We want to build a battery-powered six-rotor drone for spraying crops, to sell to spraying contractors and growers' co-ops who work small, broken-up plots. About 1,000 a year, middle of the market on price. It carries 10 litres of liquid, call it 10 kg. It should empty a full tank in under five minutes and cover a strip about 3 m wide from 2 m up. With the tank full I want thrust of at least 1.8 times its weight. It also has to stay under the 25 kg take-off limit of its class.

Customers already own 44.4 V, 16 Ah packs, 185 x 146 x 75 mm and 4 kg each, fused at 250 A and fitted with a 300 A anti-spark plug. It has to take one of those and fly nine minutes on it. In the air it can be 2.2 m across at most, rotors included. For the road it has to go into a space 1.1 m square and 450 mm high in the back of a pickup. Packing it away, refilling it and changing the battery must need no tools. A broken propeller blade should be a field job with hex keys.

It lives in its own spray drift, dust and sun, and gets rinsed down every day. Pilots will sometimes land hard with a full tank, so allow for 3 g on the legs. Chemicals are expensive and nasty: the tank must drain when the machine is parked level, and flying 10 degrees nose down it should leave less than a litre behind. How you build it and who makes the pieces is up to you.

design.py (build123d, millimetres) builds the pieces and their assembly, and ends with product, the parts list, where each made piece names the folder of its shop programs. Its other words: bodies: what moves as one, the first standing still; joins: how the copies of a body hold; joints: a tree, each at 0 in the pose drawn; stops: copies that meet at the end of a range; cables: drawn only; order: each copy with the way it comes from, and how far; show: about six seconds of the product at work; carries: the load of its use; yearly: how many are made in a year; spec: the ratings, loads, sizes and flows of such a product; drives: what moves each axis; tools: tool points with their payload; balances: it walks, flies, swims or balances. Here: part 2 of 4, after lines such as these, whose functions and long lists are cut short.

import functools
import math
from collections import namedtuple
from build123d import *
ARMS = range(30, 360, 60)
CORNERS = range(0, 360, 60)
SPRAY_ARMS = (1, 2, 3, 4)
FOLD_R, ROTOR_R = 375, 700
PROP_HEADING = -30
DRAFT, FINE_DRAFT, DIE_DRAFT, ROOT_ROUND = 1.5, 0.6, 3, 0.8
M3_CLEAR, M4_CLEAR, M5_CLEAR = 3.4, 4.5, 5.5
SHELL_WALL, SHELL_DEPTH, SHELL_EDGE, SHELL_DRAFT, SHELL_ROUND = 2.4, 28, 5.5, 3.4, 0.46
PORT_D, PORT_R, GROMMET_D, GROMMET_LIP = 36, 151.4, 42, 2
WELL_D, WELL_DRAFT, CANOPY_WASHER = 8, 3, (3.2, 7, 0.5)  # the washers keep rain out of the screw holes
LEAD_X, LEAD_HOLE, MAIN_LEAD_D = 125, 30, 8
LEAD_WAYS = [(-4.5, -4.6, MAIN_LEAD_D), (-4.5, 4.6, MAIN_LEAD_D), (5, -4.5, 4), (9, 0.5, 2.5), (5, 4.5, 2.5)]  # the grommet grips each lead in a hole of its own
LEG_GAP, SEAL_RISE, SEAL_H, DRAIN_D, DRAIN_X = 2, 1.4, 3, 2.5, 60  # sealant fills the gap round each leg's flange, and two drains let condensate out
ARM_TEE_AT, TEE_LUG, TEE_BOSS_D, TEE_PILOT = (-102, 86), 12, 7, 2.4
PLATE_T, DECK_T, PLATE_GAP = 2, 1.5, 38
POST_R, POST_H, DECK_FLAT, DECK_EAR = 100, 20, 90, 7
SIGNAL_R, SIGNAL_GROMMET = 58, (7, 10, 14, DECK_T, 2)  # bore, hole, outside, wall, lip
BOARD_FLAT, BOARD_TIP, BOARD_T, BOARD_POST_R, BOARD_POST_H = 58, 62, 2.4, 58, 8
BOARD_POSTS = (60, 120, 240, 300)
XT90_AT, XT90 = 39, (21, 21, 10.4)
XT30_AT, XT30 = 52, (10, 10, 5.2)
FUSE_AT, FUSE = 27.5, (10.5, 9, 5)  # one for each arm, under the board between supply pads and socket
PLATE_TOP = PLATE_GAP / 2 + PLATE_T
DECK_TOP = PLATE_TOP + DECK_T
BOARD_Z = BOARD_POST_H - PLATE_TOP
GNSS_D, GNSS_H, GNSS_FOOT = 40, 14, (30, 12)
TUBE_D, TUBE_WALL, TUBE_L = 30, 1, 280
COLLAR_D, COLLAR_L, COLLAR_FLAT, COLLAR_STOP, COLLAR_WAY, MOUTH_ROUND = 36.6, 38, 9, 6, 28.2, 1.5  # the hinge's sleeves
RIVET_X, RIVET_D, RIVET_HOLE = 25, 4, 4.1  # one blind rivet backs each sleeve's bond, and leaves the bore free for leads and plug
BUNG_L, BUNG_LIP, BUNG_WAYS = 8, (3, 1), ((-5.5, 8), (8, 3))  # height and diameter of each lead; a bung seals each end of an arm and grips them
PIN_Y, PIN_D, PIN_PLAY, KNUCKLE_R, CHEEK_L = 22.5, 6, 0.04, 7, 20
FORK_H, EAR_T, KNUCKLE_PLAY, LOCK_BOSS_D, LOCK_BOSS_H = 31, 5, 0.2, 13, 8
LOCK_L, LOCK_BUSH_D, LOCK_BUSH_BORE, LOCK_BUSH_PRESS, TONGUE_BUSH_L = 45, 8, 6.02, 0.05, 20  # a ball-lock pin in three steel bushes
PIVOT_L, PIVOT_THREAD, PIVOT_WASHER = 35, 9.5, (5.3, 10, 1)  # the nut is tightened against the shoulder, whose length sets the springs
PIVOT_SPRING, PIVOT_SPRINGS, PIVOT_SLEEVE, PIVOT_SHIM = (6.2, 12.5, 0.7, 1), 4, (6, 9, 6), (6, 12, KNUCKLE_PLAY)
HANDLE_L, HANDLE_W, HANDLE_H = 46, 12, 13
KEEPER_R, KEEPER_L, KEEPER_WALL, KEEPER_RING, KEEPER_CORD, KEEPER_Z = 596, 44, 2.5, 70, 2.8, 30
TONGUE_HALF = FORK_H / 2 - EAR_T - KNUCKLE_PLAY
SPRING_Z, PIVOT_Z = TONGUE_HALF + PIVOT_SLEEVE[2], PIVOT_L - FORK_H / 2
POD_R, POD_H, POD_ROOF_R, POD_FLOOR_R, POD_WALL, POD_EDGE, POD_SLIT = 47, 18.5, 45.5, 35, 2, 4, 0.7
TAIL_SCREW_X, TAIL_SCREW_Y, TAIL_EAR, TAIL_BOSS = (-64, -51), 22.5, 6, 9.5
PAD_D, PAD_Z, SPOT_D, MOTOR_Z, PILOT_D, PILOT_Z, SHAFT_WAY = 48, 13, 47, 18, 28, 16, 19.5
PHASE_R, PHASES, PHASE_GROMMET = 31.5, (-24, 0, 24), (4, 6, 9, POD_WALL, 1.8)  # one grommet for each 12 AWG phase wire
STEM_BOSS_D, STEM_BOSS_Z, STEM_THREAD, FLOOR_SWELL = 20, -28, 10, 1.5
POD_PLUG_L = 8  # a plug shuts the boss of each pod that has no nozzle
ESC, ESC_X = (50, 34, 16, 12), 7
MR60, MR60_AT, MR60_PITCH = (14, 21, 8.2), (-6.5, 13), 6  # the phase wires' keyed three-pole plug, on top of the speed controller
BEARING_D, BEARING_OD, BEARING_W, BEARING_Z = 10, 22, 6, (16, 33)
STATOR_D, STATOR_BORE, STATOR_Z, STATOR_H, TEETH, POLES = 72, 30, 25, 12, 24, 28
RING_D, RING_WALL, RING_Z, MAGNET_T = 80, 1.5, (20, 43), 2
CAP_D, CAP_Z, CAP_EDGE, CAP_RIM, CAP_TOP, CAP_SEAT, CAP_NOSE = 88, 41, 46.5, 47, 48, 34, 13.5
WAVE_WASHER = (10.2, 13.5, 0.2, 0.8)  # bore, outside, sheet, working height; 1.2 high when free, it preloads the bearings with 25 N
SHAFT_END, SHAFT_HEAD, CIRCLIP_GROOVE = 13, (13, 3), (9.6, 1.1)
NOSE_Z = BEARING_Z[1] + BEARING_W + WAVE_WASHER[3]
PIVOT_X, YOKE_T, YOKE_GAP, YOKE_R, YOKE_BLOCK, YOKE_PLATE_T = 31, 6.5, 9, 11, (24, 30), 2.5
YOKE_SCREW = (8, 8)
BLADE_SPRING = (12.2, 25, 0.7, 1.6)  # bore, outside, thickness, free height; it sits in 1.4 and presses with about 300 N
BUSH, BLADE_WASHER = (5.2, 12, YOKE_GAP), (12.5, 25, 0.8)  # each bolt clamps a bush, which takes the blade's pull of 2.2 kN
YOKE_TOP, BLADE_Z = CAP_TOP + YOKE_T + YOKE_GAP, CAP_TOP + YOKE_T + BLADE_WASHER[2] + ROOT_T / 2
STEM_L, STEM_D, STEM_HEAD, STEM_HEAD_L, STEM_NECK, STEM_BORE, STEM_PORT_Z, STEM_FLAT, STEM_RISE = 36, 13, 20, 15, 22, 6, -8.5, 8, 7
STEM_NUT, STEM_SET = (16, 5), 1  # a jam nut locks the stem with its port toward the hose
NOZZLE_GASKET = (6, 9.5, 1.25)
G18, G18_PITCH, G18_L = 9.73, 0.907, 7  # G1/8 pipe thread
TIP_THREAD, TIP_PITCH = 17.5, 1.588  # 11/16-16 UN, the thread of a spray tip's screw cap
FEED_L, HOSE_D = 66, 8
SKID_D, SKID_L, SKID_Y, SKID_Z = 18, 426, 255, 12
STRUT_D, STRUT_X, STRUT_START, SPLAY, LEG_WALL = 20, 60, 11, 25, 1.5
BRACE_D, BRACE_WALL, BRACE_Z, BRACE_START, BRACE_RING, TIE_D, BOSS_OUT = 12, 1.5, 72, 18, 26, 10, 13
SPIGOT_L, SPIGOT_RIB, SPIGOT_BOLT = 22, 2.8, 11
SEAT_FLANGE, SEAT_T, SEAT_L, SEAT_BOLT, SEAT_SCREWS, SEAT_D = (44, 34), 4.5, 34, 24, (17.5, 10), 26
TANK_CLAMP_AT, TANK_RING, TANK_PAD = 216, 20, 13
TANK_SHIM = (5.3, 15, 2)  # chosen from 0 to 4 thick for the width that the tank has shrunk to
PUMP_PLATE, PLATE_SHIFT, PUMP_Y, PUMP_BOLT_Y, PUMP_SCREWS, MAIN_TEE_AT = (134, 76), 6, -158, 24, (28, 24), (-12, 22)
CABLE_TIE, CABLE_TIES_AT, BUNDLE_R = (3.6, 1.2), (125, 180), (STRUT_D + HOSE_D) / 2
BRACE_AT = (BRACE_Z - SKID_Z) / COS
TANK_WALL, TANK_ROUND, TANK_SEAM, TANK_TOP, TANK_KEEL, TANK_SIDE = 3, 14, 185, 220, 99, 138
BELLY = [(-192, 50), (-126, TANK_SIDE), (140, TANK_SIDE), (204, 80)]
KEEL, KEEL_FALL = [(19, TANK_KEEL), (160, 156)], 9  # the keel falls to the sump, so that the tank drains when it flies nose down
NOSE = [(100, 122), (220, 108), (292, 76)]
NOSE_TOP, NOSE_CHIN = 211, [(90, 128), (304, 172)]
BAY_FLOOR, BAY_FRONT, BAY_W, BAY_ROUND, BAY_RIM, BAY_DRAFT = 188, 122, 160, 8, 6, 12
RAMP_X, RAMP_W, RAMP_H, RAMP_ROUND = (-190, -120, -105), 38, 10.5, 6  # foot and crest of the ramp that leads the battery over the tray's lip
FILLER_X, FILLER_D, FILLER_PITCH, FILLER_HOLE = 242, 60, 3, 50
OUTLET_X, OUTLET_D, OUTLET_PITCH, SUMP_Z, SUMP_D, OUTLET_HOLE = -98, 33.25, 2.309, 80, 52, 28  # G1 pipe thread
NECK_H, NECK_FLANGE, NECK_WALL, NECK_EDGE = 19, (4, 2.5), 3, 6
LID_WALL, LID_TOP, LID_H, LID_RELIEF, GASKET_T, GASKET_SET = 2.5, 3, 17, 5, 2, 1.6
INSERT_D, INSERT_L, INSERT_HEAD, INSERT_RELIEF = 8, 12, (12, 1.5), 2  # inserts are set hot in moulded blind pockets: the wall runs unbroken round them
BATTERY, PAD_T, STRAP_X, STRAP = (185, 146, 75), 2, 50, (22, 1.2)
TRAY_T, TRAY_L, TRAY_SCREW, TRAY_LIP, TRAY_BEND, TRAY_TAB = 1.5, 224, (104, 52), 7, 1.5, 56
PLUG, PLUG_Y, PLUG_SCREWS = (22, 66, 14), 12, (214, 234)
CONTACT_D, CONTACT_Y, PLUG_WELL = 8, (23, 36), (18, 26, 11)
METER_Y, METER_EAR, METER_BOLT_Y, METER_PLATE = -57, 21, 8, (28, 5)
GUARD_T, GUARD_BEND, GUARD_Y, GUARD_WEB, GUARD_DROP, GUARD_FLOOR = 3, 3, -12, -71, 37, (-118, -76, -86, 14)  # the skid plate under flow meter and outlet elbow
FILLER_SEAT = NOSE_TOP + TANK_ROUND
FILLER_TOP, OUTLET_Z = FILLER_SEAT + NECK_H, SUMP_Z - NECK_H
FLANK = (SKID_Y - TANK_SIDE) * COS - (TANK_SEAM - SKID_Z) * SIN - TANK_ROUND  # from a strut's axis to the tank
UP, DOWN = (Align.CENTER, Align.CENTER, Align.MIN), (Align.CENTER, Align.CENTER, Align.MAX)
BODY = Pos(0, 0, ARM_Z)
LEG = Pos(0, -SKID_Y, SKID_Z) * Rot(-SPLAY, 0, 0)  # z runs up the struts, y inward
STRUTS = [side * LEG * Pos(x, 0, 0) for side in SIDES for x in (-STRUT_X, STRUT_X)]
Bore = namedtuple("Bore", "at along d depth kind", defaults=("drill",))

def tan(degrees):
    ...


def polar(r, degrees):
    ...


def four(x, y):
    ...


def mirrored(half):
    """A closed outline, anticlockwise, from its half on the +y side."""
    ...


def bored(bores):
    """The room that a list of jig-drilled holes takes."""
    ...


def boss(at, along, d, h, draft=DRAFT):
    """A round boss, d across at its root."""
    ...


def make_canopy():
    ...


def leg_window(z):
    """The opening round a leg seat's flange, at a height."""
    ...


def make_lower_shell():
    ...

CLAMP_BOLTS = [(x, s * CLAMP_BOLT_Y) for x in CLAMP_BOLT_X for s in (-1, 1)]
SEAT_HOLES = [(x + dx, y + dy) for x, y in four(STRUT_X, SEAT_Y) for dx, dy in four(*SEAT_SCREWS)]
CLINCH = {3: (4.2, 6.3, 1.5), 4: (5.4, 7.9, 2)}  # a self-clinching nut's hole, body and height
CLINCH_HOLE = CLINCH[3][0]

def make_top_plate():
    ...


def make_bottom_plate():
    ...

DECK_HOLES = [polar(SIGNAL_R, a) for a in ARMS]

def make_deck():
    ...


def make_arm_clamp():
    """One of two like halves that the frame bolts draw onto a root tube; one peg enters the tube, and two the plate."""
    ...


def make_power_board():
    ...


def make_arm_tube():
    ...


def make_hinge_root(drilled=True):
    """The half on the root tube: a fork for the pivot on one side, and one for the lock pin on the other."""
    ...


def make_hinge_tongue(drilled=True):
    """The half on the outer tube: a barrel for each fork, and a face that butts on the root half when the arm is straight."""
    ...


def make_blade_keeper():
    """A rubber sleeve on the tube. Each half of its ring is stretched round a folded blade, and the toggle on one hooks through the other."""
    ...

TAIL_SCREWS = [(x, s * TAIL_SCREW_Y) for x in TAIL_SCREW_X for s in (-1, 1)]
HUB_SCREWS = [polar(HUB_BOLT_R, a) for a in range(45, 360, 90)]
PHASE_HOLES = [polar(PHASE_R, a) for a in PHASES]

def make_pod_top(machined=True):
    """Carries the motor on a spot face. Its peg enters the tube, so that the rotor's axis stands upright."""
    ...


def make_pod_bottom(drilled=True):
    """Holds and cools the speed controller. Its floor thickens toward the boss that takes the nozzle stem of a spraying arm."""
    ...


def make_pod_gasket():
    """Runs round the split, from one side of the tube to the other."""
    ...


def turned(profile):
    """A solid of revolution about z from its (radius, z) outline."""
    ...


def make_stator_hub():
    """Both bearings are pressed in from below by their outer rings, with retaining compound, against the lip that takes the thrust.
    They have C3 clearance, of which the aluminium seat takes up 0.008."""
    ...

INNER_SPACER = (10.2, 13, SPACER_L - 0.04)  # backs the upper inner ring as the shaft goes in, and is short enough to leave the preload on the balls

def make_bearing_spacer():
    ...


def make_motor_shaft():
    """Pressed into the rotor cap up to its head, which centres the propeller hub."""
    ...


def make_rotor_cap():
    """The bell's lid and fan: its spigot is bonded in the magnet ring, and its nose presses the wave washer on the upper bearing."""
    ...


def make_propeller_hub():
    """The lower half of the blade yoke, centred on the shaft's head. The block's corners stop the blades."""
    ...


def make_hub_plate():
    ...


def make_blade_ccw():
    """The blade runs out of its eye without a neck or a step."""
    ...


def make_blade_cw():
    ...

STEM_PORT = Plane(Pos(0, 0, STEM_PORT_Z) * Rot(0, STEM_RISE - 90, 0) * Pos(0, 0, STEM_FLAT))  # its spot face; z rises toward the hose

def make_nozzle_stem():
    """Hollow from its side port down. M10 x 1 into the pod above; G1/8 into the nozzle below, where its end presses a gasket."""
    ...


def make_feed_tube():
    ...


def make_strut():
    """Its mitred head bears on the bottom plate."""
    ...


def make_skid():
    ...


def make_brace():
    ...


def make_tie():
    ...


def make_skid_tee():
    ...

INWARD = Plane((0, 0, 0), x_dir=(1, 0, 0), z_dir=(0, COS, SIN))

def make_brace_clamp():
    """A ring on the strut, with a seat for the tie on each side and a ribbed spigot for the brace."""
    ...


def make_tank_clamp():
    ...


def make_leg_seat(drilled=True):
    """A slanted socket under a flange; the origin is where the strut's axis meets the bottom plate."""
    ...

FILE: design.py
def make_skid_plate():
    """Hung under both braces; behind the rear one it steps down to lie under the flow meter and the outlet elbow."""
    t, web, (start, end, right, left) = GUARD_T, GUARD_WEB, GUARD_FLOOR
    outer, inner = [(web, t), (web + t, -GUARD_DROP)], [(web + t, 0), (web, t - GUARD_DROP)]
    with BuildPart() as guard:
        with BuildSketch(Plane.XZ) as section:
            Polygon((150, 0), (150, t), outer[0], inner[1], (-150, t - GUARD_DROP), (-150, -GUARD_DROP), outer[1], inner[0], align=None)
            for corners, r in ((outer, GUARD_BEND + t), (inner, GUARD_BEND)):
                fillet(section.vertices().filter_by(lambda v: (round(v.X), round(v.Y)) in corners), r)
        extrude(amount=150, both=True)
        with BuildSketch() as plan:
            Polygon((STRUT_X + 8, GUARD_Y - 8), (STRUT_X + 8, GUARD_Y + 8), (end - 10, GUARD_Y + 24), (end - 10, GUARD_Y - 24), align=None)
            fillet(plan.vertices(), 5)
            with Locations(((start + end) / 2, (right + left) / 2)):
                RectangleRounded(end - start, left - right, 5)
            with Locations(((start + end) / 2, (right + left) / 2)), GridLocations(24, 60, 2, 2):
                Circle(3, mode=Mode.SUBTRACT)
            with Locations((-STRUT_X, GUARD_Y), (STRUT_X, GUARD_Y)):
                Circle(M3_CLEAR / 2, mode=Mode.SUBTRACT)
        extrude(amount=50, both=True, mode=Mode.INTERSECT)
    return guard.part


# ================ Tank ================
@functools.cache
def tank_cores():
    """The belly, the nose, the battery's bay and its ramp, as flat-sided cores."""
    with BuildPart() as belly:
        with BuildSketch(Plane.XY.offset(TANK_SEAM)) as plan:
            Polygon(*mirrored(BELLY), align=None)
        extrude(plan.sketch, amount=TANK_TOP - TANK_SEAM, taper=SPLAY)
        extrude(plan.sketch, amount=TANK_KEEL - TANK_SEAM, taper=30)
        with BuildSketch(Plane.YZ):
            Polygon(*KEEL, (KEEL[1][0], FILLER_TOP), (-KEEL[1][0], FILLER_TOP), *((-y, z) for y, z in KEEL[::-1]), align=None)
        extrude(amount=300, both=True, mode=Mode.INTERSECT)
        split(bisect_by=Plane((OUTLET_X, 0, TANK_KEEL), z_dir=(-tan(KEEL_FALL), 0, 1)), keep=Keep.TOP)
    with BuildPart() as nose:
        with BuildSketch(Plane.XY.offset(TANK_SEAM)) as plan:
            Polygon(*mirrored(NOSE), align=None)
        extrude(plan.sketch, amount=NOSE_TOP - TANK_SEAM, taper=SPLAY)
        extrude(plan.sketch, amount=-50, taper=35)
        with BuildSketch(Plane.XZ):
            Polygon(*NOSE_CHIN, (NOSE_CHIN[1][0], FILLER_TOP), (NOSE_CHIN[0][0], FILLER_TOP), align=None)
        extrude(amount=300, both=True, mode=Mode.INTERSECT)
    with BuildPart() as bay:
        with BuildSketch(Plane.XY.offset(BAY_FLOOR + BAY_ROUND)):
            with Locations((BAY_FRONT - BAY_ROUND, 0)):
                Rectangle(430, BAY_W - 2 * BAY_ROUND, align=(Align.MAX, Align.CENTER))
        extrude(amount=60, taper=-BAY_DRAFT)
    (foot, crest, end), low = RAMP_X, BAY_FLOOR - RAMP_ROUND - TANK_WALL
    with BuildPart() as ramp:
        with BuildSketch(Plane.XY.offset(low + TANK_WALL + RAMP_H)):
            with Locations((end, 0)):
                Rectangle(end - foot, RAMP_W, align=(Align.MAX, Align.CENTER))
        extrude(amount=-TANK_WALL - RAMP_H, taper=-SPLAY)
        split(bisect_by=Plane((foot, 0, low + 1), z_dir=(1 - TANK_WALL - RAMP_H, 0, crest - foot)), keep=Keep.BOTTOM)
    return belly.part, nose.part, bay.part, ramp.part


@functools.cache
def tank_skin(inset=0.0):
    """The tank as a solid, or what lies so far inside it: the battery's bay is open to the rear."""
    belly, nose, bay, ramp = tank_cores()
    skin = offset(belly, TANK_ROUND - inset, kind=Kind.ARC) + offset(nose, TANK_ROUND - inset, kind=Kind.ARC)
    bay = offset(bay, BAY_ROUND + inset, kind=Kind.ARC)
    with BuildPart() as sump:
        with Locations((0, 0, SUMP_Z + inset)):
            Cone(SUMP_D / 2 - inset, SUMP_D / 2 + 3 - inset, TANK_KEEL - SUMP_Z - inset, align=UP)
        fillet(sump.edges().sort_by(Axis.Z)[0], NECK_EDGE - inset)
    with BuildPart() as tank:
        add(skin)
        add(bay, mode=Mode.SUBTRACT)
        fillet(new_edges(skin, bay, combined=tank.part), BAY_RIM - inset)
        add(offset(ramp, RAMP_ROUND - inset, kind=Kind.ARC, mode=Mode.PRIVATE))
        with Locations((OUTLET_X, 0)):
            add(sump.part)
    return tank.part


# Where the threaded inserts sit: z points out of the tank.
ON_FLANK = Pos(0, FLANK, 0) * Rot(90, 0, 0)
HANG_INSERTS = [strut * Pos(0, 0, TANK_CLAMP_AT) * ON_FLANK for strut in STRUTS]
PLUG_INSERTS = [LEG * Pos(0, 0, z) * ON_FLANK for z in PLUG_SCREWS]
TRAY_INSERTS = [Pos(x, y, BAY_FLOOR) for x, y in four(*TRAY_SCREW)]
INSERTS = HANG_INSERTS + PLUG_INSERTS + TRAY_INSERTS
TANK_BORES = [Bore((FILLER_X, 0, FILLER_SEAT), (0, 0, -1), FILLER_HOLE, TANK_WALL + 1, "seat"), Bore((OUTLET_X, 0, SUMP_Z), (0, 0, 1), OUTLET_HOLE, TANK_WALL + 1, "seat")]


def insert_rooms(wall=0):
    """The inserts' pockets, or the bulges that the tank's wall makes round them."""
    with BuildPart() as room:
        Cylinder(INSERT_D / 2 + wall, INSERT_L - INSERT_HEAD[1] + INSERT_RELIEF + wall, align=DOWN)
        if wall:
            fillet(room.edges().sort_by(Axis.Z)[0], wall)
    return [place * room.part for place in INSERTS]


def make_tank():
    outside, inside = tank_skin() - insert_rooms(), tank_skin(TANK_WALL) - insert_rooms(TANK_WALL)
    with BuildPart() as tank:
        add(outside)
        add(inside, mode=Mode.SUBTRACT)
        add(bored(TANK_BORES), mode=Mode.SUBTRACT)
    return tank.part


def screw_cap(neck, ribs, bore):
    """A ribbed cap that opens toward -z; the origin is the middle of the face that presses the gasket."""
    with BuildPart() as cap:
        add(boss((0, 0, -LID_H), (0, 0, 1), neck + 2 * LID_WALL + 0.4, LID_H + LID_TOP, 1))
        fillet(cap.edges().sort_by(Axis.Z)[-1], 2)
        with BuildSketch(Plane.XY.offset(-LID_H)):
            with PolarLocations(neck / 2 + LID_WALL, ribs):
                Rectangle(3, 2.2)
        extrude(amount=LID_H, taper=DRAFT)
        add(bore or Solid.make_cylinder(neck / 2, LID_H, Plane.XY.offset(-LID_H)), mode=Mode.SUBTRACT)
    return cap.part


VENT_D = 6


def make_filler_cap(cored=None):
    # Its thread is cut, where a large maker would mould it on an unscrewing core
    blank = screw_cap(FILLER_D, 16, cored)
    with BuildPart() as cap:
        add(blank)
        Hole(VENT_D / 2)
    return cap.part


SPOUT_D, SPOUT_H = 16, 7
CAP_BORES = [Bore((0, 0, SPOUT_H), (0, 0, -1), G18, SPOUT_H, "tap")]


def make_outlet_cap(cored=None):
    blank = screw_cap(OUTLET_D, 10, cored)
    with BuildPart() as cap:
        add(blank)
        add(boss((0, 0, 0), (0, 0, 1), SPOUT_D, SPOUT_H))
        if not cored:
            add(bored(CAP_BORES), mode=Mode.SUBTRACT)
    return cap.part


TRAY_SEAT = BATTERY[0] + 2 * PAD_T  # between the lips
TRAY_W, TRAY_NOTCH = BATTERY[1] - 6, TRAY_TAB + 6


def tray_floor():
    """The tray's flat floor, with a notch at each end from which a lip rises."""
    with BuildSketch() as floor:
        RectangleRounded(TRAY_L, TRAY_W, 6)
        with Locations((TRAY_SEAT / 2 - TRAY_BEND + 20, 0), (-TRAY_SEAT / 2 + TRAY_BEND - 20, 0)):
            Rectangle(40, TRAY_NOTCH, mode=Mode.SUBTRACT)
        with Locations(*four(*TRAY_SCREW)):
            Circle(M5_CLEAR / 2, mode=Mode.SUBTRACT)
        with GridLocations(22, 64, 7, 2):
            SlotOverall(50, 12, rotation=90, mode=Mode.SUBTRACT)
    return floor.sketch


def make_battery_tray():
    floor, start = tray_floor(), TRAY_SEAT / 2 - TRAY_BEND
    with BuildPart() as tray:
        extrude(floor, amount=TRAY_T)
        with BuildSketch(Plane.XZ) as lips:
            with Locations((start, TRAY_T + TRAY_BEND)):
                Circle(TRAY_BEND + TRAY_T)
                Circle(TRAY_BEND, mode=Mode.SUBTRACT)
                Rectangle(5, 5, align=(Align.MIN, Align.MAX), mode=Mode.INTERSECT)
            with Locations((start + TRAY_BEND, TRAY_T + TRAY_BEND)):
                Rectangle(TRAY_T, TRAY_LIP - TRAY_BEND, align=(Align.MIN, Align.MIN))
            mirror(lips.sketch, Plane.YZ)
        extrude(amount=TRAY_TAB / 2, both=True)
    return tray.part


# ================ Bought parts ================
HEADS = {("ISO4762", 3): (5.5, 3, 2.5), ("ISO4762", 4): (7, 4, 3), ("ISO7380", 3): (5.7, 1.65, 2), ("ISO7380", 4): (7.6, 2.2, 2.5), ("ISO7380", 5): (9.5, 2.75, 3), ("TAPPING", 2.9): (5.5, 2.4, 2)}
NUTS = {3: (5.5, 2.4, 4), 4: (7, 3.2, 5), 5: (8, 4.7, 6.2)}
SCREWS = {"Frame bolt": ("ISO7380", 4, 45), "Leg bolt": ("ISO7380", 4, 35), "Tee bolt": ("ISO7380", 3, 30), "Tank bolt": ("ISO7380", 5, 40),
          "Tank screw": ("ISO7380", 5, 10), "Blade bolt": ("ISO7380", 5, 18), "Pod screw": ("ISO4762", 4, 16), "Motor screw": ("ISO4762", 3, 10), "Seat screw": ("ISO4762", 3, 10),
          "Hub screw": ("ISO4762", 3, 25), "Plate bolt": ("ISO4762", 3, 16), "Brace bolt": ("ISO4762", 3, 20), "Pump screw": ("ISO7380", 4, 8), "Canopy screw": ("ISO7380", 3, 8), "Shell screw": ("ISO7380", 3, 10),
          "Board screw": ("ISO7380", 3, 8), "Main tee bolt": ("ISO7380", 3, 12), "Tee screw": ("TAPPING", 2.9, 13), "Meter screw": ("ISO7380", 3, 8)}


@functools.cache
def screw(name):
    kind, d, length = SCREWS[name]
    head_d, head_h, key = HEADS[kind, d]
    crown = [(head_d / 2, head_h - 0.3), (head_d / 2 - 0.3, head_h)] if kind == "ISO4762" else [(head_d / 2, 0.2 * head_h), (0.42 * head_d, 0.62 * head_h), (0.7 * key, head_h)]
    blank = turned([(0, -length), (0.38 * d, -length), (d / 2, 0.12 * d - length), (d / 2, 0), (head_d / 2, 0), *crown, (0, head_h)])
    with BuildPart() as piece:
        add(blank)
        with BuildSketch(Plane.XY.offset(head_h)):
            RegularPolygon(key / 2, 6, major_radius=False)
        extrude(amount=-0.55 * head_h, mode=Mode.SUBTRACT)
    return piece.part


@functools.cache
def lock_nut(d):
    flats, hex_h, height = NUTS[d]
    with BuildPart() as nut:
        with BuildSketch():
            RegularPolygon(flats / 2, 6, major_radius=False)
        extrude(amount=hex_h)
        Cylinder(0.47 * flats, height, align=UP)
        Hole(d / 2)
    return nut.part


def make_stem_nut():
    with BuildPart() as nut:
        with BuildSketch():
            RegularPolygon(STEM_NUT[0] / 2, 6, major_radius=False)
            Circle(STEM_THREAD / 2, mode=Mode.SUBTRACT)
        extrude(amount=STEM_NUT[1])
    return nut.part


def disc_spring(bore, outside, thick, free):
    """Drawn at its free height, standing on its outer edge."""
    return turned([(outside / 2, 0), (outside / 2, thick), (bore / 2, free), (bore / 2, free - thick)])


def make_wave_washer():
    """Three waves, drawn at their working height."""
    bore, outside, thick, height = WAVE_WASHER
    wave = (height - thick) / 2
    rims = [Edge.make_spline([(*polar(d / 2, a), wave + wave * math.cos(math.radians(3 * a))) for a in range(0, 360, 10)], periodic=True) for d in (bore, outside)]
    with BuildPart() as washer:
        extrude(Face.make_surface_from_curves(*rims), amount=thick, dir=(0, 0, 1))
    return washer.part


def make_rivet():
    """A closed-end blind rivet as set through sleeve and tube; the origin is under its head."""
    r, back = RIVET_D / 2, (TUBE_D / 2 - TUBE_WALL) - COLLAR_SIDE
    return turned([(0, back - 4.5), (r - 0.6, back - 4.5), (r, back - 3.6), (r + 0.7, back - 1.2), (r + 0.7, back - 0.4), (r, back - 0.1), (r, 0), (2 * r, 0), (2 * r, 0.5), (1.3 * r, 1.2), (1.2, 1.5), (1.2, 0.5), (0, 0.5)])


def make_bung():
    """Bored for the leads; two lips are squeezed into the tube's bore. Its axis is x."""
    bore, (width, height), end = TUBE_D / 2 - TUBE_WALL, BUNG_LIP, BUNG_L / 2
    half = [(end, 0), (end, bore - 0.5), (end - width / 3, bore + height), (end - 2 * width / 3, bore + height), (end - width, bore)]
    with BuildPart() as bung:
        with BuildSketch():
            Polygon(*half, *[(-x, r) for x, r in half[::-1]], align=None)
        revolve(axis=Axis.X)
        with BuildSketch(Plane.YZ):
            for z, d in BUNG_WAYS:
                with Locations((0, z)):
                    Circle(d / 2)
        extrude(amount=end, both=True, mode=Mode.SUBTRACT)
    return bung.part


def make_pod_plug():
    """DIN 906, M10 x 1; the origin is its outer end."""
    with BuildPart() as plug:
        Cylinder(STEM_THREAD / 2, POD_PLUG_L, align=DOWN)
        chamfer(plug.edges().filter_by(GeomType.CIRCLE), 0.6)
        with BuildSketch():
            RegularPolygon(2.5, 6, major_radius=False)
        extrude(amount=-4, mode=Mode.SUBTRACT)
    return plug.part


def make_leg_seal():
    """The bead between a leg's flange and the shell's floor; the origin is the seat's, and z is upright."""
    floor = PLATE_TOP - SHELL_DEPTH
    window, seat = leg_window(floor), Rot(-SPLAY, 0, 0) * make_leg_seat(drilled=False)
    with BuildPart() as bead:
        extrude(window, amount=SEAL_RISE + SEAL_H, taper=DRAFT)
        split(bisect_by=Plane.XY.offset(floor + SEAL_RISE))
        with BuildSketch():
            RectangleRounded(*(side - 1 for side in SEAT_FLANGE), 3.5)
        extrude(amount=-SHELL_DEPTH, mode=Mode.SUBTRACT)
        add(seat, mode=Mode.SUBTRACT)
    return bead.part


def make_cable_tie():
    """Drawn closed round a strut and the hose or leads on its +x side."""
    width, thick = CABLE_TIE
    with BuildSketch() as bundle:
        Circle(STRUT_D / 2)
        slope = math.degrees(math.acos((STRUT_D - HOSE_D) / 2 / BUNDLE_R))
        (x0, y0), (x1, y1) = polar(STRUT_D / 2, slope), polar(HOSE_D / 2, slope)
        Polygon(*mirrored([(x0, y0), (BUNDLE_R + x1, y1)]), align=None)
        with Locations((BUNDLE_R, 0)):
            Circle(HOSE_D / 2)
    with BuildPart() as tie:
        extrude(offset(bundle.sketch, thick, mode=Mode.PRIVATE), amount=width / 2, both=True)
        with Locations((0, STRUT_D / 2, 0)):
            Box(6.4, 4.6, 6.2, align=(Align.CENTER, Align.MIN, Align.CENTER))
        extrude(bundle.sketch, amount=width, both=True, mode=Mode.SUBTRACT)
    return tie.part


def ring(inside, outside, height, z=0):
    return turned([(inside / 2, z), (outside / 2, z), (outside / 2, z + height), (inside / 2, z + height)])


def standoff(length, stud=0):
    with BuildPart() as post:
        with BuildSketch():
            RegularPolygon(2.75, 6, major_radius=False)
        extrude(amount=length)
        with Locations((0, 0, length)):
            Hole(1.5, 8)
        if stud:
            Cylinder(1.5, stud, align=DOWN)
        else:
            Cylinder(1.5, 8, align=UP, mode=Mode.SUBTRACT)
    return post.part


def clinch_nut(d):
    hole, body, height = CLINCH[d]
    return turned([(d / 2, -0.9), (hole / 2, -0.9), (hole / 2, 0), (body / 2, 0), (body / 2, height), (d / 2, height)])


def grommet(bore, hole, outside, wall=SHELL_WALL, lip=GROMMET_LIP):
    """For a wall whose middle is z = 0."""
    half = [(hole / 2, wall / 2), (outside / 2, wall / 2), (outside / 2 - 0.8, wall / 2 + lip), (bore / 2, wall / 2 + lip)]
    return turned([(r, -z) for r, z in half[::-1]] + half)


def make_lead_grommet():
    blank = grommet(0, LEAD_HOLE, LEAD_HOLE + 3.5)
    with BuildPart() as entry:
        add(blank)
        for x, y, d in LEAD_WAYS:
            with Locations((x, y)):
                Hole(d / 2)
    return entry.part


def make_pivot_screw():
    """Shoulder screw ISO 7379, 6 x 35, M5; the origin is under its head."""
    shoulder, tip = (PIN_D - PIN_PLAY) / 2, -PIVOT_L - PIVOT_THREAD
    blank = turned([(0, tip), (2, tip), (2.5, tip + 0.5), (2.5, -PIVOT_L), (shoulder, -PIVOT_L), (shoulder, 0), (5, 0), (5, 4.1), (4.6, 4.5), (0, 4.5)])
    with BuildPart() as piece:
        add(blank)
        with BuildSketch(Plane.XY.offset(4.5)):
            RegularPolygon(1.5, 6, major_radius=False)
        extrude(amount=-2.4, mode=Mode.SUBTRACT)
    return piece.part


def make_lock_pin():
    # Two balls stand 0.5 proud under the lowest bush until the button is pressed; they are drawn pressed in
    with BuildPart() as lock:
        with BuildSketch(Plane.XY.offset(5)):
            SlotOverall(HANDLE_L, HANDLE_W)
        extrude(amount=HANDLE_H - 5)
        fillet(lock.edges().filter_by(Plane.XY), 2.5)
        Cylinder(HANDLE_W / 2 - 0.5, 6, align=UP)
        Cylinder(PIN_D / 2, HANDLE_H + 1.5, align=UP)
        Cylinder((PIN_D - PIN_PLAY) / 2, LOCK_L, align=DOWN)
        chamfer(lock.edges().sort_by(Axis.Z)[0], 0.9)
    return lock.part


def lock_bush(length):
    return ring(LOCK_BUSH_BORE, LOCK_BUSH_D + LOCK_BUSH_PRESS, length)


def make_stator():
    """Laminated teeth with their coils."""
    with BuildPart() as stator:
        with BuildSketch(Plane.XY.offset(STATOR_Z)):
            Circle(STATOR_D / 2)
            with PolarLocations(STATOR_D / 2, TEETH, 180 / TEETH):
                Rectangle(5, 1.8, mode=Mode.SUBTRACT)
        extrude(amount=STATOR_H)
        with BuildSketch(Plane.XY.offset(STATOR_Z - 3)):
            with PolarLocations(28.7, TEETH):
                Rectangle(9.6, 5.8)
        extrude(amount=STATOR_H + 6)
        Hole(STATOR_BORE / 2)
    return stator.part


def make_magnet_ring():
    inside = RING_D / 2 - RING_WALL
    with BuildPart() as rotor:
        with BuildSketch(Plane.XY.offset(STATOR_Z)):
            with PolarLocations(inside - MAGNET_T / 2 + 0.25, POLES):
                Rectangle(MAGNET_T + 0.5, 6.6)
        extrude(amount=STATOR_H)
        with BuildSketch(Plane.XY.offset(RING_Z[0])):
            Circle(RING_D / 2)
            Circle(inside, mode=Mode.SUBTRACT)
        extrude(amount=RING_Z[1] - RING_Z[0])
    return rotor.part


def make_circlip():
    """DIN 471, 10 x 1."""
    inner = CIRCLIP_GROOVE[0] / 2
    with BuildPart() as clip:
        with BuildSketch():
            with Locations((0, 0.36)):
                Circle(inner + 1.44)
            with Locations((0, -0.6 * inner)):
                Rectangle(8.4, inner + 3.3, align=(Align.CENTER, Align.MAX))
            Circle(inner + 3.3, mode=Mode.INTERSECT)
            Circle(inner, mode=Mode.SUBTRACT)
            Rectangle(2.4, 12, align=(Align.CENTER, Align.MAX), mode=Mode.SUBTRACT)
            with Locations((-2.7, -6), (2.7, -6)):
                Circle(0.75, mode=Mode.SUBTRACT)
        extrude(amount=1)
    return clip.part


def module(length, width, height, corner=4):
    """A boxed electronic unit that stands on z = 0."""
    with BuildPart() as box:
        with BuildSketch():
            RectangleRounded(length, width, corner)
        extrude(amount=height)
        fillet(box.faces().sort_by(Axis.Z)[-1].edges(), min(corner - 1, 2))
    return box.part


def power_socket(length, width, height):
    """A keyed, right-angled board socket that opens toward +x."""
    with BuildPart() as socket:
        Box(length, width, height, align=(Align.MIN, Align.CENTER, Align.MIN))
        extrude(Plane.YZ.offset(length) * Pos(0, height / 2) * keyed(width, height), amount=-0.4 * length, mode=Mode.SUBTRACT)
    return socket.part


def keyed(width, height):
    with BuildSketch() as key:
        Rectangle(width - 2, height - 1.6)
        chamfer(key.vertices().group_by(Axis.X)[0], height / 5)
    return key.sketch


def power_plug(length, width, height):
    nose = Plane.YZ.offset(length) * Pos(0, height / 2) * keyed(width, height)
    with BuildPart() as plug:
        with Locations((length, 0, 0)):
            Box(0.6 * length, width, height, align=(Align.MIN, Align.CENTER, Align.MIN))
        extrude(nose, amount=-0.4 * length)
    return plug.part


PHASE_SOCKET = Pos(*MR60_AT, POD_WALL - POD_H + ESC[2]) * Rot(0, 0, -90)


def make_speed_controller():
    """In its pod's coordinates, with the phase wires' socket on top."""
    case, socket = module(*ESC), power_socket(*MR60)
    with BuildPart() as controller:
        add([Pos(ESC_X, 0, POD_WALL - POD_H) * case, PHASE_SOCKET * socket])
    return controller.part


def make_satellite_receiver():
    """Its foot holds the compass up, away from the wiring."""
    (foot, rise), head = GNSS_FOOT, module(GNSS_D, GNSS_D, GNSS_H, GNSS_D / 2 - 1)
    with BuildPart() as receiver:
        Cylinder(foot / 2, 2, align=UP)
        Cylinder(foot / 5, rise, align=UP)
        add(Pos(0, 0, rise) * head)
    return receiver.part


LATCH_W, LATCH_T, LATCH_BARB, LATCH_Z, PLUG_H = 10, 1.6, 0.7, 3, 11
LATCH_Y = PLUG_Y - PLUG[1] / 2


def plug_well(z, play=0):
    """The shroud's opening: two cut corners key it against reversal."""
    with BuildSketch(Plane.XY.offset(z)) as well:
        with Locations((0, sum(CONTACT_Y) / 2)):
            Rectangle(PLUG_WELL[0] - play, PLUG_WELL[1] - play)
        chamfer(well.vertices().group_by(Axis.Y)[-1], 4)
    return well.sketch


def make_battery_socket():
    """The dead side: its pins stand inside a keyed shroud, and a lug at its lower end takes the plug's latch."""
    well = plug_well(PLUG[2])
    with BuildPart() as socket:
        with BuildSketch():
            with Locations((0, PLUG_Y)):
                RectangleRounded(*PLUG[:2], 5)
        extrude(amount=PLUG[2])
        extrude(well, amount=-PLUG_WELL[2], mode=Mode.SUBTRACT)
        with Locations(*((0, y) for y in CONTACT_Y)):
            Cylinder(CONTACT_D / 2, PLUG[2] - 1.5, align=UP)
        with BuildSketch(Plane.YZ):
            Polygon((LATCH_Y - LATCH_BARB, LATCH_Z), (LATCH_Y, LATCH_Z), (LATCH_Y, LATCH_Z + 3), (LATCH_Y - LATCH_BARB, LATCH_Z + 0.8), align=None)
        extrude(amount=LATCH_W / 2, both=True)
        with Locations(*((0, s * (PLUG_SCREWS[1] - PLUG_SCREWS[0]) / 2, PLUG[2]) for s in (-1, 1))):
            CounterBoreHole(M5_CLEAR / 2, 5.3, PLUG[2] - 2.5)
    return socket.part


def make_battery_plug():
    """The live side: its contacts lie sunk in the keyed nose, out of reach. A thumb on the latch's tail frees it."""
    nose, inner, top = plug_well(PLUG[2], 0.2), LATCH_Y - LATCH_BARB - 0.1, PLUG[2] + PLUG_H
    with BuildPart() as plug:
        with BuildSketch(Plane.XY.offset(PLUG[2])):
            with Locations((0, PLUG_Y)):
                RectangleRounded(*PLUG[:2], 5)
        extrude(amount=PLUG_H)
        fillet(plug.faces().sort_by(Axis.Z)[-1].edges(), 1.5)
        extrude(nose, amount=0.5 - PLUG_WELL[2])
        with Locations(*((0, y, PLUG[2] - 1) for y in CONTACT_Y)):
            Cylinder(CONTACT_D / 2 - 0.01, PLUG[2], align=DOWN, mode=Mode.SUBTRACT)
        with BuildSketch(Plane.YZ):
            Polygon((inner - LATCH_T, 0.5), (inner, 0.5), (LATCH_Y - 0.1, LATCH_Z - 0.8), (LATCH_Y - 0.1, LATCH_Z), (inner, LATCH_Z), (inner, PLUG[2] + 2), (LATCH_Y + 1, PLUG[2] + 2),
                    (LATCH_Y + 1, PLUG[2] + 2 + LATCH_T), (inner, PLUG[2] + 2 + LATCH_T), (inner - 1, top), (inner - 1 - LATCH_T, top), (inner - LATCH_T, PLUG[2] + 2), align=None)
        extrude(amount=LATCH_W / 2, both=True)
    return plug.part


def make_battery():
    with BuildPart() as pack:
        Box(*BATTERY, align=UP)
        fillet(pack.edges(), 4)
    return pack.part


def make_battery_pad():
    """Lines the tray's floor and both lips."""
    with BuildPart() as pad:
        Box(TRAY_SEAT, TRAY_TAB, TRAY_LIP, align=UP)
        fillet(pad.edges().filter_by(Axis.Y).group_by(Axis.Z)[0], TRAY_BEND)
        Box(BATTERY[0], TRAY_W, PAD_T, align=UP)
        with Locations((0, 0, PAD_T)):
            Box(BATTERY[0], TRAY_W, TRAY_LIP, align=UP, mode=Mode.SUBTRACT)
    return pad.part


def make_strap():
    height = TRAY_T + PAD_T + BATTERY[2]
    with BuildPart() as strap:
        with BuildSketch(Plane.YZ):
            with Locations((0, height / 2)):
                RectangleRounded(BATTERY[1] + 2 * STRAP[1], height + 2 * STRAP[1], 3 + STRAP[1])
                RectangleRounded(BATTERY[1], height, 3, mode=Mode.SUBTRACT)
        extrude(amount=STRAP[0] / 2, both=True)
    return strap.part


def make_tank_insert():
    # The knurls and barbs that melt into the pocket's wall, 0.5 over its size, are not drawn
    head_d, head_h = INSERT_HEAD
    return turned([(2.5, head_h - INSERT_L), (INSERT_D / 2, head_h - INSERT_L), (INSERT_D / 2, 0), (head_d / 2, 0), (head_d / 2, head_h), (2.5, head_h)])


def neck(d, hole):
    """A spin-weld neck: its spigot stands in the tank's hole, and its flange on the tank's skin at z = 0."""
    bore, (flange, thick) = hole / 2 - NECK_WALL, NECK_FLANGE
    return turned([(bore, -TANK_WALL), (hole / 2, -TANK_WALL), (hole / 2, 0), (d / 2 + flange, 0), (d / 2 + flange, thick), (d / 2, thick), (d / 2, NECK_H - 0.8), (d / 2 - 0.8, NECK_H),
                   (d / 2 - 2 * NECK_WALL, NECK_H), (bore, thick)])


def make_strainer():
    blank = turned([(7.2, 0), (OUTLET_D / 2, 0), (OUTLET_D / 2, GASKET_T), (8, GASKET_T), (7.4, 24), (0, 24), (0, 23.2), (6.6, 23.2)])
    with BuildPart() as strainer:
        add(blank)
        with Locations((0, 0, 13)):
            with PolarLocations(0, 3, angular_range=180):
                Box(20, 4, 16, mode=Mode.SUBTRACT)
    return strainer.part


def make_vent():
    return turned([(1, -3), (VENT_D / 2 - 0.5, -3), (VENT_D / 2 + 0.7, -0.5), (VENT_D / 2 + 0.7, 0), (VENT_D / 2, 0), (VENT_D / 2, LID_TOP), (6, LID_TOP), (5, LID_TOP + 2.5), (1, LID_TOP + 2.5)])


def push_in_port(at, along, body, hose, length, depth):
    """A push-in fitting's barrel, and the room for the tube in it."""
    end = Vector(at) + Vector(along) * length
    return Solid.make_cylinder(body / 2, length, Plane(at, z_dir=along)), Solid.make_cylinder(hose / 2, depth, Plane(end, z_dir=-Vector(along)))


def fitting(ports, way, extra=()):
    """Push-in ports that meet at their roots, joined by a passage."""
    with BuildPart() as body:
        add([push_in_port(*p)[0] for p in ports] + list(extra))
        add([push_in_port(*p)[1] for p in ports], mode=Mode.SUBTRACT)
        add([Solid.make_cylinder(way / 2, p[4] + 2, Plane(Vector(p[0]) - Vector(p[1]) * 2, z_dir=p[1])) for p in ports], mode=Mode.SUBTRACT)
    return body.part


TEE_REACH, TEE_AXIS, TEE_FOOT = 22, 7, 7


def make_hose_tee():
    centre = (0, 0, TEE_AXIS)
    blank = fitting([(centre, along, 2 * TEE_AXIS - 0.4 - 0.4 * abs(along[1]), HOSE_D, TEE_REACH, 14) for along in ((1, 0, 0), (-1, 0, 0), (0, 1, 0))], 5.6,
                    [Solid.make_box(11.5, 11.5, TEE_FOOT, Plane((x, 4.5, 0))) for x in (-16, 4.5)])
    with BuildPart() as tee:
        add(blank)
        with Locations((TEE_LUG, TEE_LUG), (-TEE_LUG, TEE_LUG)):
            Hole(1.6)
    return tee.part


ELBOW_H, ELBOW_REACH, METER_REACH, METER_EAR_T = 12, 23.5, 28, 3
SUCTION_Z = OUTLET_Z - GASKET_SET - SPOUT_H - ELBOW_H
BRACKET_Z = BRACE_Z - BRACE_D / 2 - PLATE_T


def make_elbow():
    with BuildPart() as stud:
        with BuildSketch():
            RegularPolygon(6.5, 6, major_radius=False)
        extrude(amount=5)
        Cylinder(G18 / 2, 6, align=DOWN)
        with Locations((0, 0, 5)):
            Cylinder(7.5, ELBOW_H + 2.5, align=UP)
        fillet(stud.edges().sort_by(Axis.Z)[-1], 4)
    blank = fitting([((0, 0, ELBOW_H), (1, 0, 0), 14, HOSE_D, ELBOW_REACH, 18.5)], 5.4, [stud.part])
    with BuildPart() as elbow:
        add(blank)
        with Locations((0, 0, ELBOW_H + 3)):
            Cylinder(2.8, ELBOW_H + 9, align=DOWN, mode=Mode.SUBTRACT)
    return elbow.part


def make_flow_meter():
    """Hung by two ears at its top."""
    top = BRACKET_Z - SUCTION_Z
    blank = fitting([((0, 0, 0), (0, s, 0), 14, HOSE_D, METER_REACH, 16) for s in (-1, 1)], 5.5, [Solid.make_cylinder(15, top + 8, Plane((0, 0, -8)))])
    with BuildPart() as meter:
        add(blank)
        with BuildSketch(Plane.XY.offset(top)):
            SlotCenterToCenter(2 * METER_EAR, 10)
            with Locations((METER_EAR, 0), (-METER_EAR, 0)):
                Circle(M3_CLEAR / 2, mode=Mode.SUBTRACT)
        extrude(amount=-METER_EAR_T)
    return meter.part


def make_stem_fitting():
    """Push-in fitting, M6 to 6 mm tube."""
    blank = turned([(1.5, -5), (3, -5), (3, 0), (5.5, 0), (5.9, 4), (5.9, 16.5), (4, 16.5), (4, 17.6), (5, 17.6), (5, 19), (3, 19), (3, 2), (1.5, 2)])
    with BuildPart() as body:
        add(blank)
        with BuildSketch():
            RegularPolygon(6, 6, major_radius=False)
            Circle(3.5, mode=Mode.SUBTRACT)
        extrude(amount=4)
    return body.part


REDUCER_L = 34


def make_reducer():
    return turned([(3, 0), (5, 0), (5.8, 2), (5.8, 14), (6.8, 17), (6.8, REDUCER_L - 2), (6, REDUCER_L), (4, REDUCER_L), (4, 19), (2, 19), (2, 15), (3, 15)])


NOZZLE_H, NOZZLE_CAP_H, NOZZLE_TIP_H = 28, 18, 6


def make_nozzle_body():
    """With its diaphragm anti-drip valve on the inboard side; the origin is its top face."""
    blank = turned([(G18 / 2, 0), (8, 0), (8, -6), (9.5, -8), (9.5, -NOZZLE_H), (TIP_THREAD / 2, -NOZZLE_H), (TIP_THREAD / 2, -NOZZLE_H - 10), (0, -NOZZLE_H - 10), (0, -G18_L - 1), (G18 / 2, -G18_L - 1)])
    with BuildPart() as body:
        add(blank)
        add([Solid.make_cylinder(7, 15, Plane((0, 0, -17), z_dir=(-1, 0, 0))), Solid.make_cylinder(9.5, 12, Plane((-14, 0, -17), z_dir=(-1, 0, 0)))])
        fillet(body.faces().sort_by(Axis.X)[0].edges(), 2)
        Hole(STEM_BORE / 2)
    return body.part

def make_nozzle_cap():
    """A winged screw cap with a round seat: slackened, it lets the tip turn to any angle, and tightened, it clamps the tip's flange on the body."""
    blank = turned([(TIP_THREAD / 2, -1), (12, -1), (12, -12), (9, -NOZZLE_CAP_H), (5, -NOZZLE_CAP_H), (5, -12), (TIP_THREAD / 2, -12)])
    with BuildPart() as cap:
        with BuildSketch(Plane.XY.offset(-3)):
            SlotOverall(38, 5)
            Circle(11, mode=Mode.SUBTRACT)
        extrude(amount=-11)
        add(blank)
    return cap.part


def make_nozzle_tip():
    end = -NOZZLE_CAP_H - NOZZLE_TIP_H
    blank = turned([(2.5, -10), (7, -10), (7, -12), (5, -12), (5, end + 2), (3.5, end), (0.6, end), (0.6, end + 3), (2.5, end + 4)])
    with BuildPart() as tip:
        add(blank)
        with Locations((0, 0, end)):
            Box(1.6, 12, 3, mode=Mode.SUBTRACT)
    return tip.part


PUMP_L, PUMP_D, PUMP_HEAD, PUMP_AXIS, PUMP_FOOT = 104, 36, (42, 42, 40), -24, 6
PUMP_IN, PUMP_OUT = (-PUMP_L / 2 - 9, 0, PUMP_AXIS), (-32, 32, PUMP_AXIS)  # the mouths of its ports


def pump_rotor(play):
    return [Solid.make_cylinder(d / 2 + play * (d > 6) + play / 10, length + 2 * play, Plane((x - play, y, PUMP_AXIS), z_dir=(1, 0, 0)))
            for d, x, y, length in ((6, -24, 0, 24 + PUMP_L / 2), (24, -4, 0, 44), (12 + 6 * play, -20, 1.5 * (not play), 8))]


def make_pump_case():
    """Hung by its foot from z = 0, fore and aft between the braces; the head is toward -x, with the bypass valve's cap opposite the outlet."""
    ports = [push_in_port(Vector(mouth) - Vector(along) * 20, along, 15, HOSE_D, 20, 16) for mouth, along in ((PUMP_IN, (-1, 0, 0)), (PUMP_OUT, (0, 1, 0)))]
    with BuildPart() as head:
        with Locations(((PUMP_HEAD[0] - PUMP_L) / 2, 0, PUMP_AXIS)):
            Box(*PUMP_HEAD)
        fillet(head.edges(), 7)
    with BuildPart() as case:
        add(Solid.make_cylinder(PUMP_D / 2, PUMP_L - PUMP_HEAD[0] + 7, Plane((PUMP_L / 2, 0, PUMP_AXIS), z_dir=(-1, 0, 0))))
        fillet(case.faces().sort_by(Axis.X)[-1].edges(), 3)
        add(head.part)
        Box(*(2 * at + 12 for at in PUMP_SCREWS), PUMP_FOOT, align=DOWN)
        Box(2 * PUMP_SCREWS[0], 22, 12, align=DOWN)
        add([p[0] for p in ports])
        add(Solid.make_cylinder(7, PUMP_HEAD[1] / 2 + 6, Plane((PUMP_OUT[0], 0, PUMP_AXIS), z_dir=(0, -1, 0))))
        add([p[1] for p in ports] + pump_rotor(0.5), mode=Mode.SUBTRACT)
        with Locations(*four(*PUMP_SCREWS)):
            Hole(2, PUMP_FOOT + 0.5)
    return case.part


def make_pump_rotor():
    with BuildPart() as rotor:
        add(pump_rotor(0))
    return rotor.part


def make_skid_cap():
    blank = turned([(0, -3), (SKID_Z, -3), (SKID_Z, 8), (SKID_Z - 1.2, 18), (SKID_D / 2 - 0.2, 18), (SKID_D / 2 - 0.2, 0), (0, 0)])
    with BuildPart() as cap:
        add(blank)
        fillet(cap.edges().sort_by(Axis.Z)[0], 2.5)
    return cap.part


# ================ Where things stand ================
FLIP, ALONG_X, ALONG_Y = Rot(180, 0, 0), Rot(0, 90, 0), Rot(-90, 0, 0)
BACK_X, BACK_Y = Rot(0, -90, 0), Rot(90, 0, 0)
ARM = [BODY * Rot(0, 0, a) for a in ARMS]
FOLD = [arm * Pos(FOLD_R, 0, 0) for arm in ARM]
POD = [arm * Pos(ROTOR_R, 0, 0) for arm in ARM]
PROP = [Pos(pod.position) * Rot(0, 0, PROP_HEADING) for pod in POD]
SPIN = [(-1, 1)[k % 2] for k in range(6)]  # the front left rotor turns clockwise
BLADES = [[prop * Rot(0, 0, a) * Pos(PIVOT_X, 0, BLADE_Z) for a in (0, 180)] for prop in PROP]
STEM = [POD[k] * Pos(0, 0, STEM_BOSS_Z - STEM_NUT[1] - STEM_SET) for k in SPRAY_ARMS]
FANS = [Pos(stem.position) * Pos(0, 0, -STEM_L - NOZZLE_H) for stem in STEM]  # every fan lies across the line of flight
FEED = [stem * STEM_PORT.location for stem in STEM]
POSTS = [BODY * Pos(*polar(POST_R, a)) for a in CORNERS]
BOARD = BODY * Pos(0, 0, BOARD_Z)
XT90S = [BOARD * Rot(0, 0, a) * Pos(XT90_AT, 0, BOARD_T) for a in ARMS]
XT30S = [BOARD * Rot(0, 0, a) * Pos(XT30_AT, 0, BOARD_T) for a in (0, 180)]
DECK = BODY * Pos(0, 0, DECK_TOP)
AVIONICS = {"Flight controller": ((0, 0), (72, 46, 18)), "Power module": ((34, 54), (40, 30, 16)), "Receiver": ((58, 0), (26, 40, 12)), "Bus hub": ((32, -54), (40, 26, 10))}
GNSS = DECK * Pos(-64, 0)  # at the tail, as the battery's leads come in at the nose
PIVOTS, LOCKS = ([fold * Pos(0, s * PIN_Y) for fold in FOLD] for s in (1, -1))
SPRING_PITCH = (PIVOT_Z - SPRING_Z) / PIVOT_SPRINGS
SPRING_STACK = [Pos(0, 0, SPRING_Z + (i + 0.5) * SPRING_PITCH) * Rot(180 * (1 - i % 2), 0, 0) * Pos(0, 0, -PIVOT_SPRING[3] / 2) for i in range(PIVOT_SPRINGS)]
BUNG_X = COLLAR_STOP + TUBE_L - BUNG_L / 2
DRY_ARMS = [k for k in range(6) if k not in SPRAY_ARMS]
BRACKET = Pos(0, METER_Y, BRACKET_Z)
GUARD = Pos(0, 0, BRACE_Z - BRACE_D / 2 - GUARD_T)
PLATE = Pos(0, PUMP_Y, BRACE_Z + BRACE_D / 2)
MAIN_TEE = PLATE * Pos(*MAIN_TEE_AT, PLATE_T) * Rot(0, 0, -90)
ARM_TEES = [BODY * Pos(ARM_TEE_AT[0], -ARM_TEE_AT[1], -SHELL_DEPTH) * FLIP, BODY * Pos(*ARM_TEE_AT, -SHELL_DEPTH) * Rot(0, 180, 0)]
OUTLET = Pos(OUTLET_X, 0, OUTLET_Z - GASKET_SET) * FLIP
ELBOW = OUTLET * Pos(0, 0, SPOUT_H) * Rot(0, 0, 90)
FILLER = Pos(FILLER_X, 0, FILLER_TOP + GASKET_SET)
SOCKET = LEG * Pos(0, 0, sum(PLUG_SCREWS) / 2) * ON_FLANK * Pos(0, 0, INSERT_HEAD[1])
COLLAR_SIDE = COLLAR_D / 2 - (RIVET_X - RIVET_D) * tan(FINE_DRAFT)
SEAT_SIDE = (SEAT_D + 1) / 2 - (SEAT_BOLT + 4) * tan(FINE_DRAFT)
BUNDLES = {i: STRUTS[i] * Rot(0, 0, turn) for i, turn in ((0, 180), (1, 0), (3, 0))}  # x points from a strut to its hose or leads
OUTSIDE = [BACK_X, ALONG_X] * 2  # away from a strut's twin
BRACE_ENDS = [place * Pos(0, 0, BRACE_AT) * INWARD.location * Pos(0, 0, BRACE_START + SPIGOT_BOLT) * out for place, out in zip(STRUTS, OUTSIDE)]

if __name__ == "__main__":
    clamp, arm_tube, root, tongue, keeper = make_arm_clamp(), make_arm_tube(), make_hinge_root(), make_hinge_tongue(), make_blade_keeper()
    pod_top, pod_bottom, stator_hub, spacer, shaft, cap = make_pod_top(), make_pod_bottom(), make_stator_hub(), make_bearing_spacer(), make_motor_shaft(), make_rotor_cap()
    yoke, yoke_plate, blade_cw, blade_ccw = make_propeller_hub(), make_hub_plate(), make_blade_cw(), make_blade_ccw()
    strut, skid, brace, tie, tee, brace_clamp, tank_clamp, seat = make_strut(), make_skid(), make_brace(), make_tie(), make_skid_tee(), make_brace_clamp(), make_tank_clamp(), make_leg_seat()
    stem, feed, stem_fitting, reducer, nozzle, nozzle_cap, nozzle_tip = make_nozzle_stem(), make_feed_tube(), make_stem_fitting(), make_reducer(), make_nozzle_body(), make_nozzle_cap(), make_nozzle_tip()
    stator, magnets, circlip, pivot, lock, esc = make_stator(), make_magnet_ring(), make_circlip(), make_pivot_screw(), make_lock_pin(), make_speed_controller()
    inner_ring, outer_ring, inner_spacer = ring(BEARING_D, 13.8, BEARING_W), ring(14, BEARING_OD, BEARING_W), ring(*INNER_SPACER)
    washer, disc, bush, pivot_washer, canopy_washer = ring(*BLADE_WASHER), disc_spring(*BLADE_SPRING), ring(*BUSH), ring(*PIVOT_WASHER), ring(*CANOPY_WASHER)
    stem_nut, nozzle_gasket, cable_tie = make_stem_nut(), ring(*NOZZLE_GASKET), make_cable_tie()
    clinch, frame_nut, board_post, frame_post, canopy_post = clinch_nut(3), clinch_nut(4), ring(3, CLINCH_HOLE, BOARD_POST_H), standoff(PLATE_GAP), standoff(POST_H, 8)
    arm_grommet, shim, insert, strap, hose_tee, skid_cap = grommet(TUBE_D - 0.5, PORT_D, GROMMET_D), ring(*TANK_SHIM), make_tank_insert(), make_strap(), make_hose_tee(), make_skid_cap()
    deck_grommet, phase_grommet = grommet(*SIGNAL_GROMMET), grommet(*PHASE_GROMMET)
    rivet, bung, pod_gasket, pod_plug, phase_plug, wave_washer, leg_seal = make_rivet(), make_bung(), make_pod_gasket(), make_pod_plug(), power_plug(*MR60), make_wave_washer(), make_leg_seal()
    pivot_spring, pivot_shim, pivot_sleeve = disc_spring(*PIVOT_SPRING), ring(*PIVOT_SHIM), ring(PIVOT_SLEEVE[0], PIVOT_SLEEVE[1] - PIN_PLAY, PIVOT_SLEEVE[2])
    upper_bush, tongue_bush, lower_bush = lock_bush(EAR_T), lock_bush(TONGUE_BUSH_L), lock_bush(EAR_T + LOCK_BOSS_H)
    xt90, xt90_plug, xt30, xt30_plug = power_socket(*XT90), power_plug(*XT90), power_socket(*XT30), power_plug(*XT30)
    arm_fuse = module(*FUSE, 2)
    unit = {name: (DECK * Pos(*at), module(*size)) for name, (at, size) in AVIONICS.items()}

    assembly = Compound(children=[
        BODY * make_canopy(),  # Canopy-1
        BODY * make_lower_shell(),  # Lower shell-1
        BODY * Pos(0, 0, -PLATE_TOP) * make_bottom_plate(),  # Bottom plate-1
        BODY * Pos(0, 0, PLATE_GAP / 2) * make_top_plate(),  # Top plate-1
        BODY * Pos(0, 0, PLATE_TOP) * make_deck(),  # Deck-1
        *[arm * half * clamp for arm in ARM for half in (FLIP, Pos())],  # Arm clamp
        *[arm * Pos(x, y, PLATE_TOP) * screw("Frame bolt") for arm in ARM for x, y in CLAMP_BOLTS],  # Frame bolt
        *[arm * Pos(x, y, -PLATE_TOP) * FLIP * frame_nut for arm in ARM for x, y in CLAMP_BOLTS],  # Frame nut
        *[post * Pos(0, 0, -PLATE_GAP / 2) * frame_post for post in POSTS],  # Frame post
        *[post * Pos(0, 0, DECK_TOP) * canopy_post for post in POSTS],  # Canopy post
        *[post * Pos(0, 0, DECK_TOP + POST_H + SHELL_WALL) * canopy_washer for post in POSTS],  # Canopy washer
        *[post * Pos(0, 0, DECK_TOP + POST_H + SHELL_WALL + CANOPY_WASHER[2]) * screw("Canopy screw") for post in POSTS],  # Canopy screw
        *[post * Pos(0, 0, -PLATE_TOP - SHELL_WALL) * FLIP * screw("Shell screw") for post in POSTS],  # Shell screw
        *[BODY * Pos(x, y, -PLATE_GAP / 2) * clinch for x, y in SEAT_HOLES],  # Clinch nut
        *[arm * Pos(PORT_R, 0, 0) * ALONG_X * arm_grommet for arm in ARM],  # Arm grommet
        BODY * Pos(LEAD_X, 0, SHELL_WALL / 2 - SHELL_DEPTH) * make_lead_grommet(),  # Lead grommet-1
        *[DECK * Pos(x, y, -DECK_T / 2) * deck_grommet for x, y in DECK_HOLES],  # Deck grommet
        BOARD * make_power_board(),  # Power board-1
        *[BODY * Pos(*polar(BOARD_POST_R, a), -PLATE_TOP) * board_post for a in BOARD_POSTS],  # Board post
        *[BOARD * Pos(*polar(BOARD_POST_R, a), BOARD_T) * screw("Board screw") for a in BOARD_POSTS],  # Board screw
        *[place * xt90 for place in XT90S],  # Motor socket
        *[place * xt90_plug for place in XT90S],  # Motor plug
        *[place * xt30 for place in XT30S],  # Small socket
        *[place * xt30_plug for place in XT30S],  # Small plug
        *[BOARD * Rot(0, 0, a) * Pos(FUSE_AT, 0, 0) * FLIP * arm_fuse for a in ARMS],  # Arm fuse
        unit["Flight controller"][0] * unit["Flight controller"][1],  # Flight controller-1
        unit["Power module"][0] * unit["Power module"][1],  # Power module-1
        unit["Receiver"][0] * unit["Receiver"][1],  # Receiver-1
        unit["Bus hub"][0] * unit["Bus hub"][1],  # Bus hub-1
        GNSS * make_satellite_receiver(),  # Satellite receiver-1

        *[fold * Pos(-COLLAR_STOP - TUBE_L, 0, 0) * ALONG_X * arm_tube for fold in FOLD],  # Root tube
        *[fold * Pos(COLLAR_STOP + TUBE_L, 0, 0) * BACK_X * arm_tube for fold in FOLD],  # Outer tube
        *[fold * root for fold in FOLD],  # Hinge root
        *[fold * tongue for fold in FOLD],  # Hinge tongue
        *[fold * Pos(s * RIVET_X, -COLLAR_SIDE, 0) * BACK_Y * rivet for fold in FOLD for s in (-1, 1)],  # Hinge rivet
        *[fold * Pos(s * BUNG_X, 0, 0) * bung for fold in FOLD for s in (-1, 1)],  # Arm bung
        *[place * Pos(0, 0, PIVOT_Z) * pivot for place in PIVOTS],  # Pivot screw
        *[place * level * pivot_spring for place in PIVOTS for level in SPRING_STACK],  # Pivot spring
        *[place * Pos(0, 0, TONGUE_HALF) * pivot_sleeve for place in PIVOTS],  # Pivot sleeve
        *[place * Pos(0, 0, EAR_T - FORK_H / 2) * pivot_shim for place in PIVOTS],  # Pivot shim
        *[place * Pos(0, 0, -FORK_H / 2) * FLIP * pivot_washer for place in PIVOTS],  # Pivot washer
        *[place * Pos(0, 0, -FORK_H / 2 - PIVOT_WASHER[2]) * FLIP * lock_nut(5) for place in PIVOTS],  # Pivot nut
        *[place * Pos(0, 0, FORK_H / 2 - EAR_T) * upper_bush for place in LOCKS],  # Upper bush
        *[place * Pos(0, 0, -TONGUE_BUSH_L / 2) * tongue_bush for place in LOCKS],  # Tongue bush
        *[place * Pos(0, 0, -FORK_H / 2 - LOCK_BOSS_H) * lower_bush for place in LOCKS],  # Lower bush
        *[place * Pos(0, 0, FORK_H / 2) * lock for place in LOCKS],  # Lock pin
        *[arm * Pos(KEEPER_R, 0, 0) * keeper for arm in ARM],  # Blade keeper

        *[pod * pod_top for pod in POD],  # Pod top
        *[pod * pod_bottom for pod in POD],  # Pod bottom
        *[pod * Pos(x, y, POD_SLIT / 2 + TAIL_EAR) * screw("Pod screw") for pod in POD for x, y in TAIL_SCREWS],  # Pod screw
        *[pod * Pos(0, 0, -POD_SLIT / 2) * pod_gasket for pod in POD],  # Pod gasket
        *[POD[k] * Pos(0, 0, STEM_BOSS_Z) * FLIP * pod_plug for k in DRY_ARMS],  # Pod plug
        *[pod * esc for pod in POD],  # Speed controller
        *[pod * PHASE_SOCKET * phase_plug for pod in POD],  # Phase plug
        *[pod * Pos(x, y, POD_H - POD_WALL / 2) * phase_grommet for pod in POD for x, y in PHASE_HOLES],  # Phase grommet
        *[pod * stator_hub for pod in POD],  # Stator hub
        *[pod * Pos(x, y, PAD_Z) * FLIP * screw("Motor screw") for pod in POD for x, y in HUB_SCREWS],  # Motor screw
        *[pod * stator for pod in POD],  # Stator
        *[pod * Pos(0, 0, z) * outer_ring for pod in POD for z in BEARING_Z],  # Bearing outer
        *[pod * Pos(0, 0, z) * inner_ring for pod in POD for z in BEARING_Z],  # Bearing inner
        *[pod * Pos(0, 0, BEARING_Z[0] + BEARING_W) * spacer for pod in POD],  # Bearing spacer
        *[pod * Pos(0, 0, BEARING_Z[0] + BEARING_W) * inner_spacer for pod in POD],  # Inner spacer
        *[prop * shaft for prop in PROP],  # Motor shaft
        *[prop * Pos(0, 0, BEARING_Z[0] - 1) * circlip for prop in PROP],  # Circlip
        *[prop * Pos(0, 0, NOSE_Z - WAVE_WASHER[3]) * wave_washer for prop in PROP],  # Wave washer
        *[prop * cap for prop in PROP],  # Rotor cap
        *[prop * magnets for prop in PROP],  # Magnet ring
        *[prop * Pos(0, 0, CAP_TOP) * yoke for prop in PROP],  # Propeller hub
        *[prop * Pos(0, 0, YOKE_TOP) * yoke_plate for prop in PROP],  # Hub plate
        *[prop * Pos(x, y, YOKE_TOP + YOKE_PLATE_T) * screw("Hub screw") for prop in PROP for x, y in four(*YOKE_SCREW)],  # Hub screw
        *[place * blade_cw for pair in BLADES[0::2] for place in pair],  # Blade CW
        *[place * blade_ccw for pair in BLADES[1::2] for place in pair],  # Blade CCW
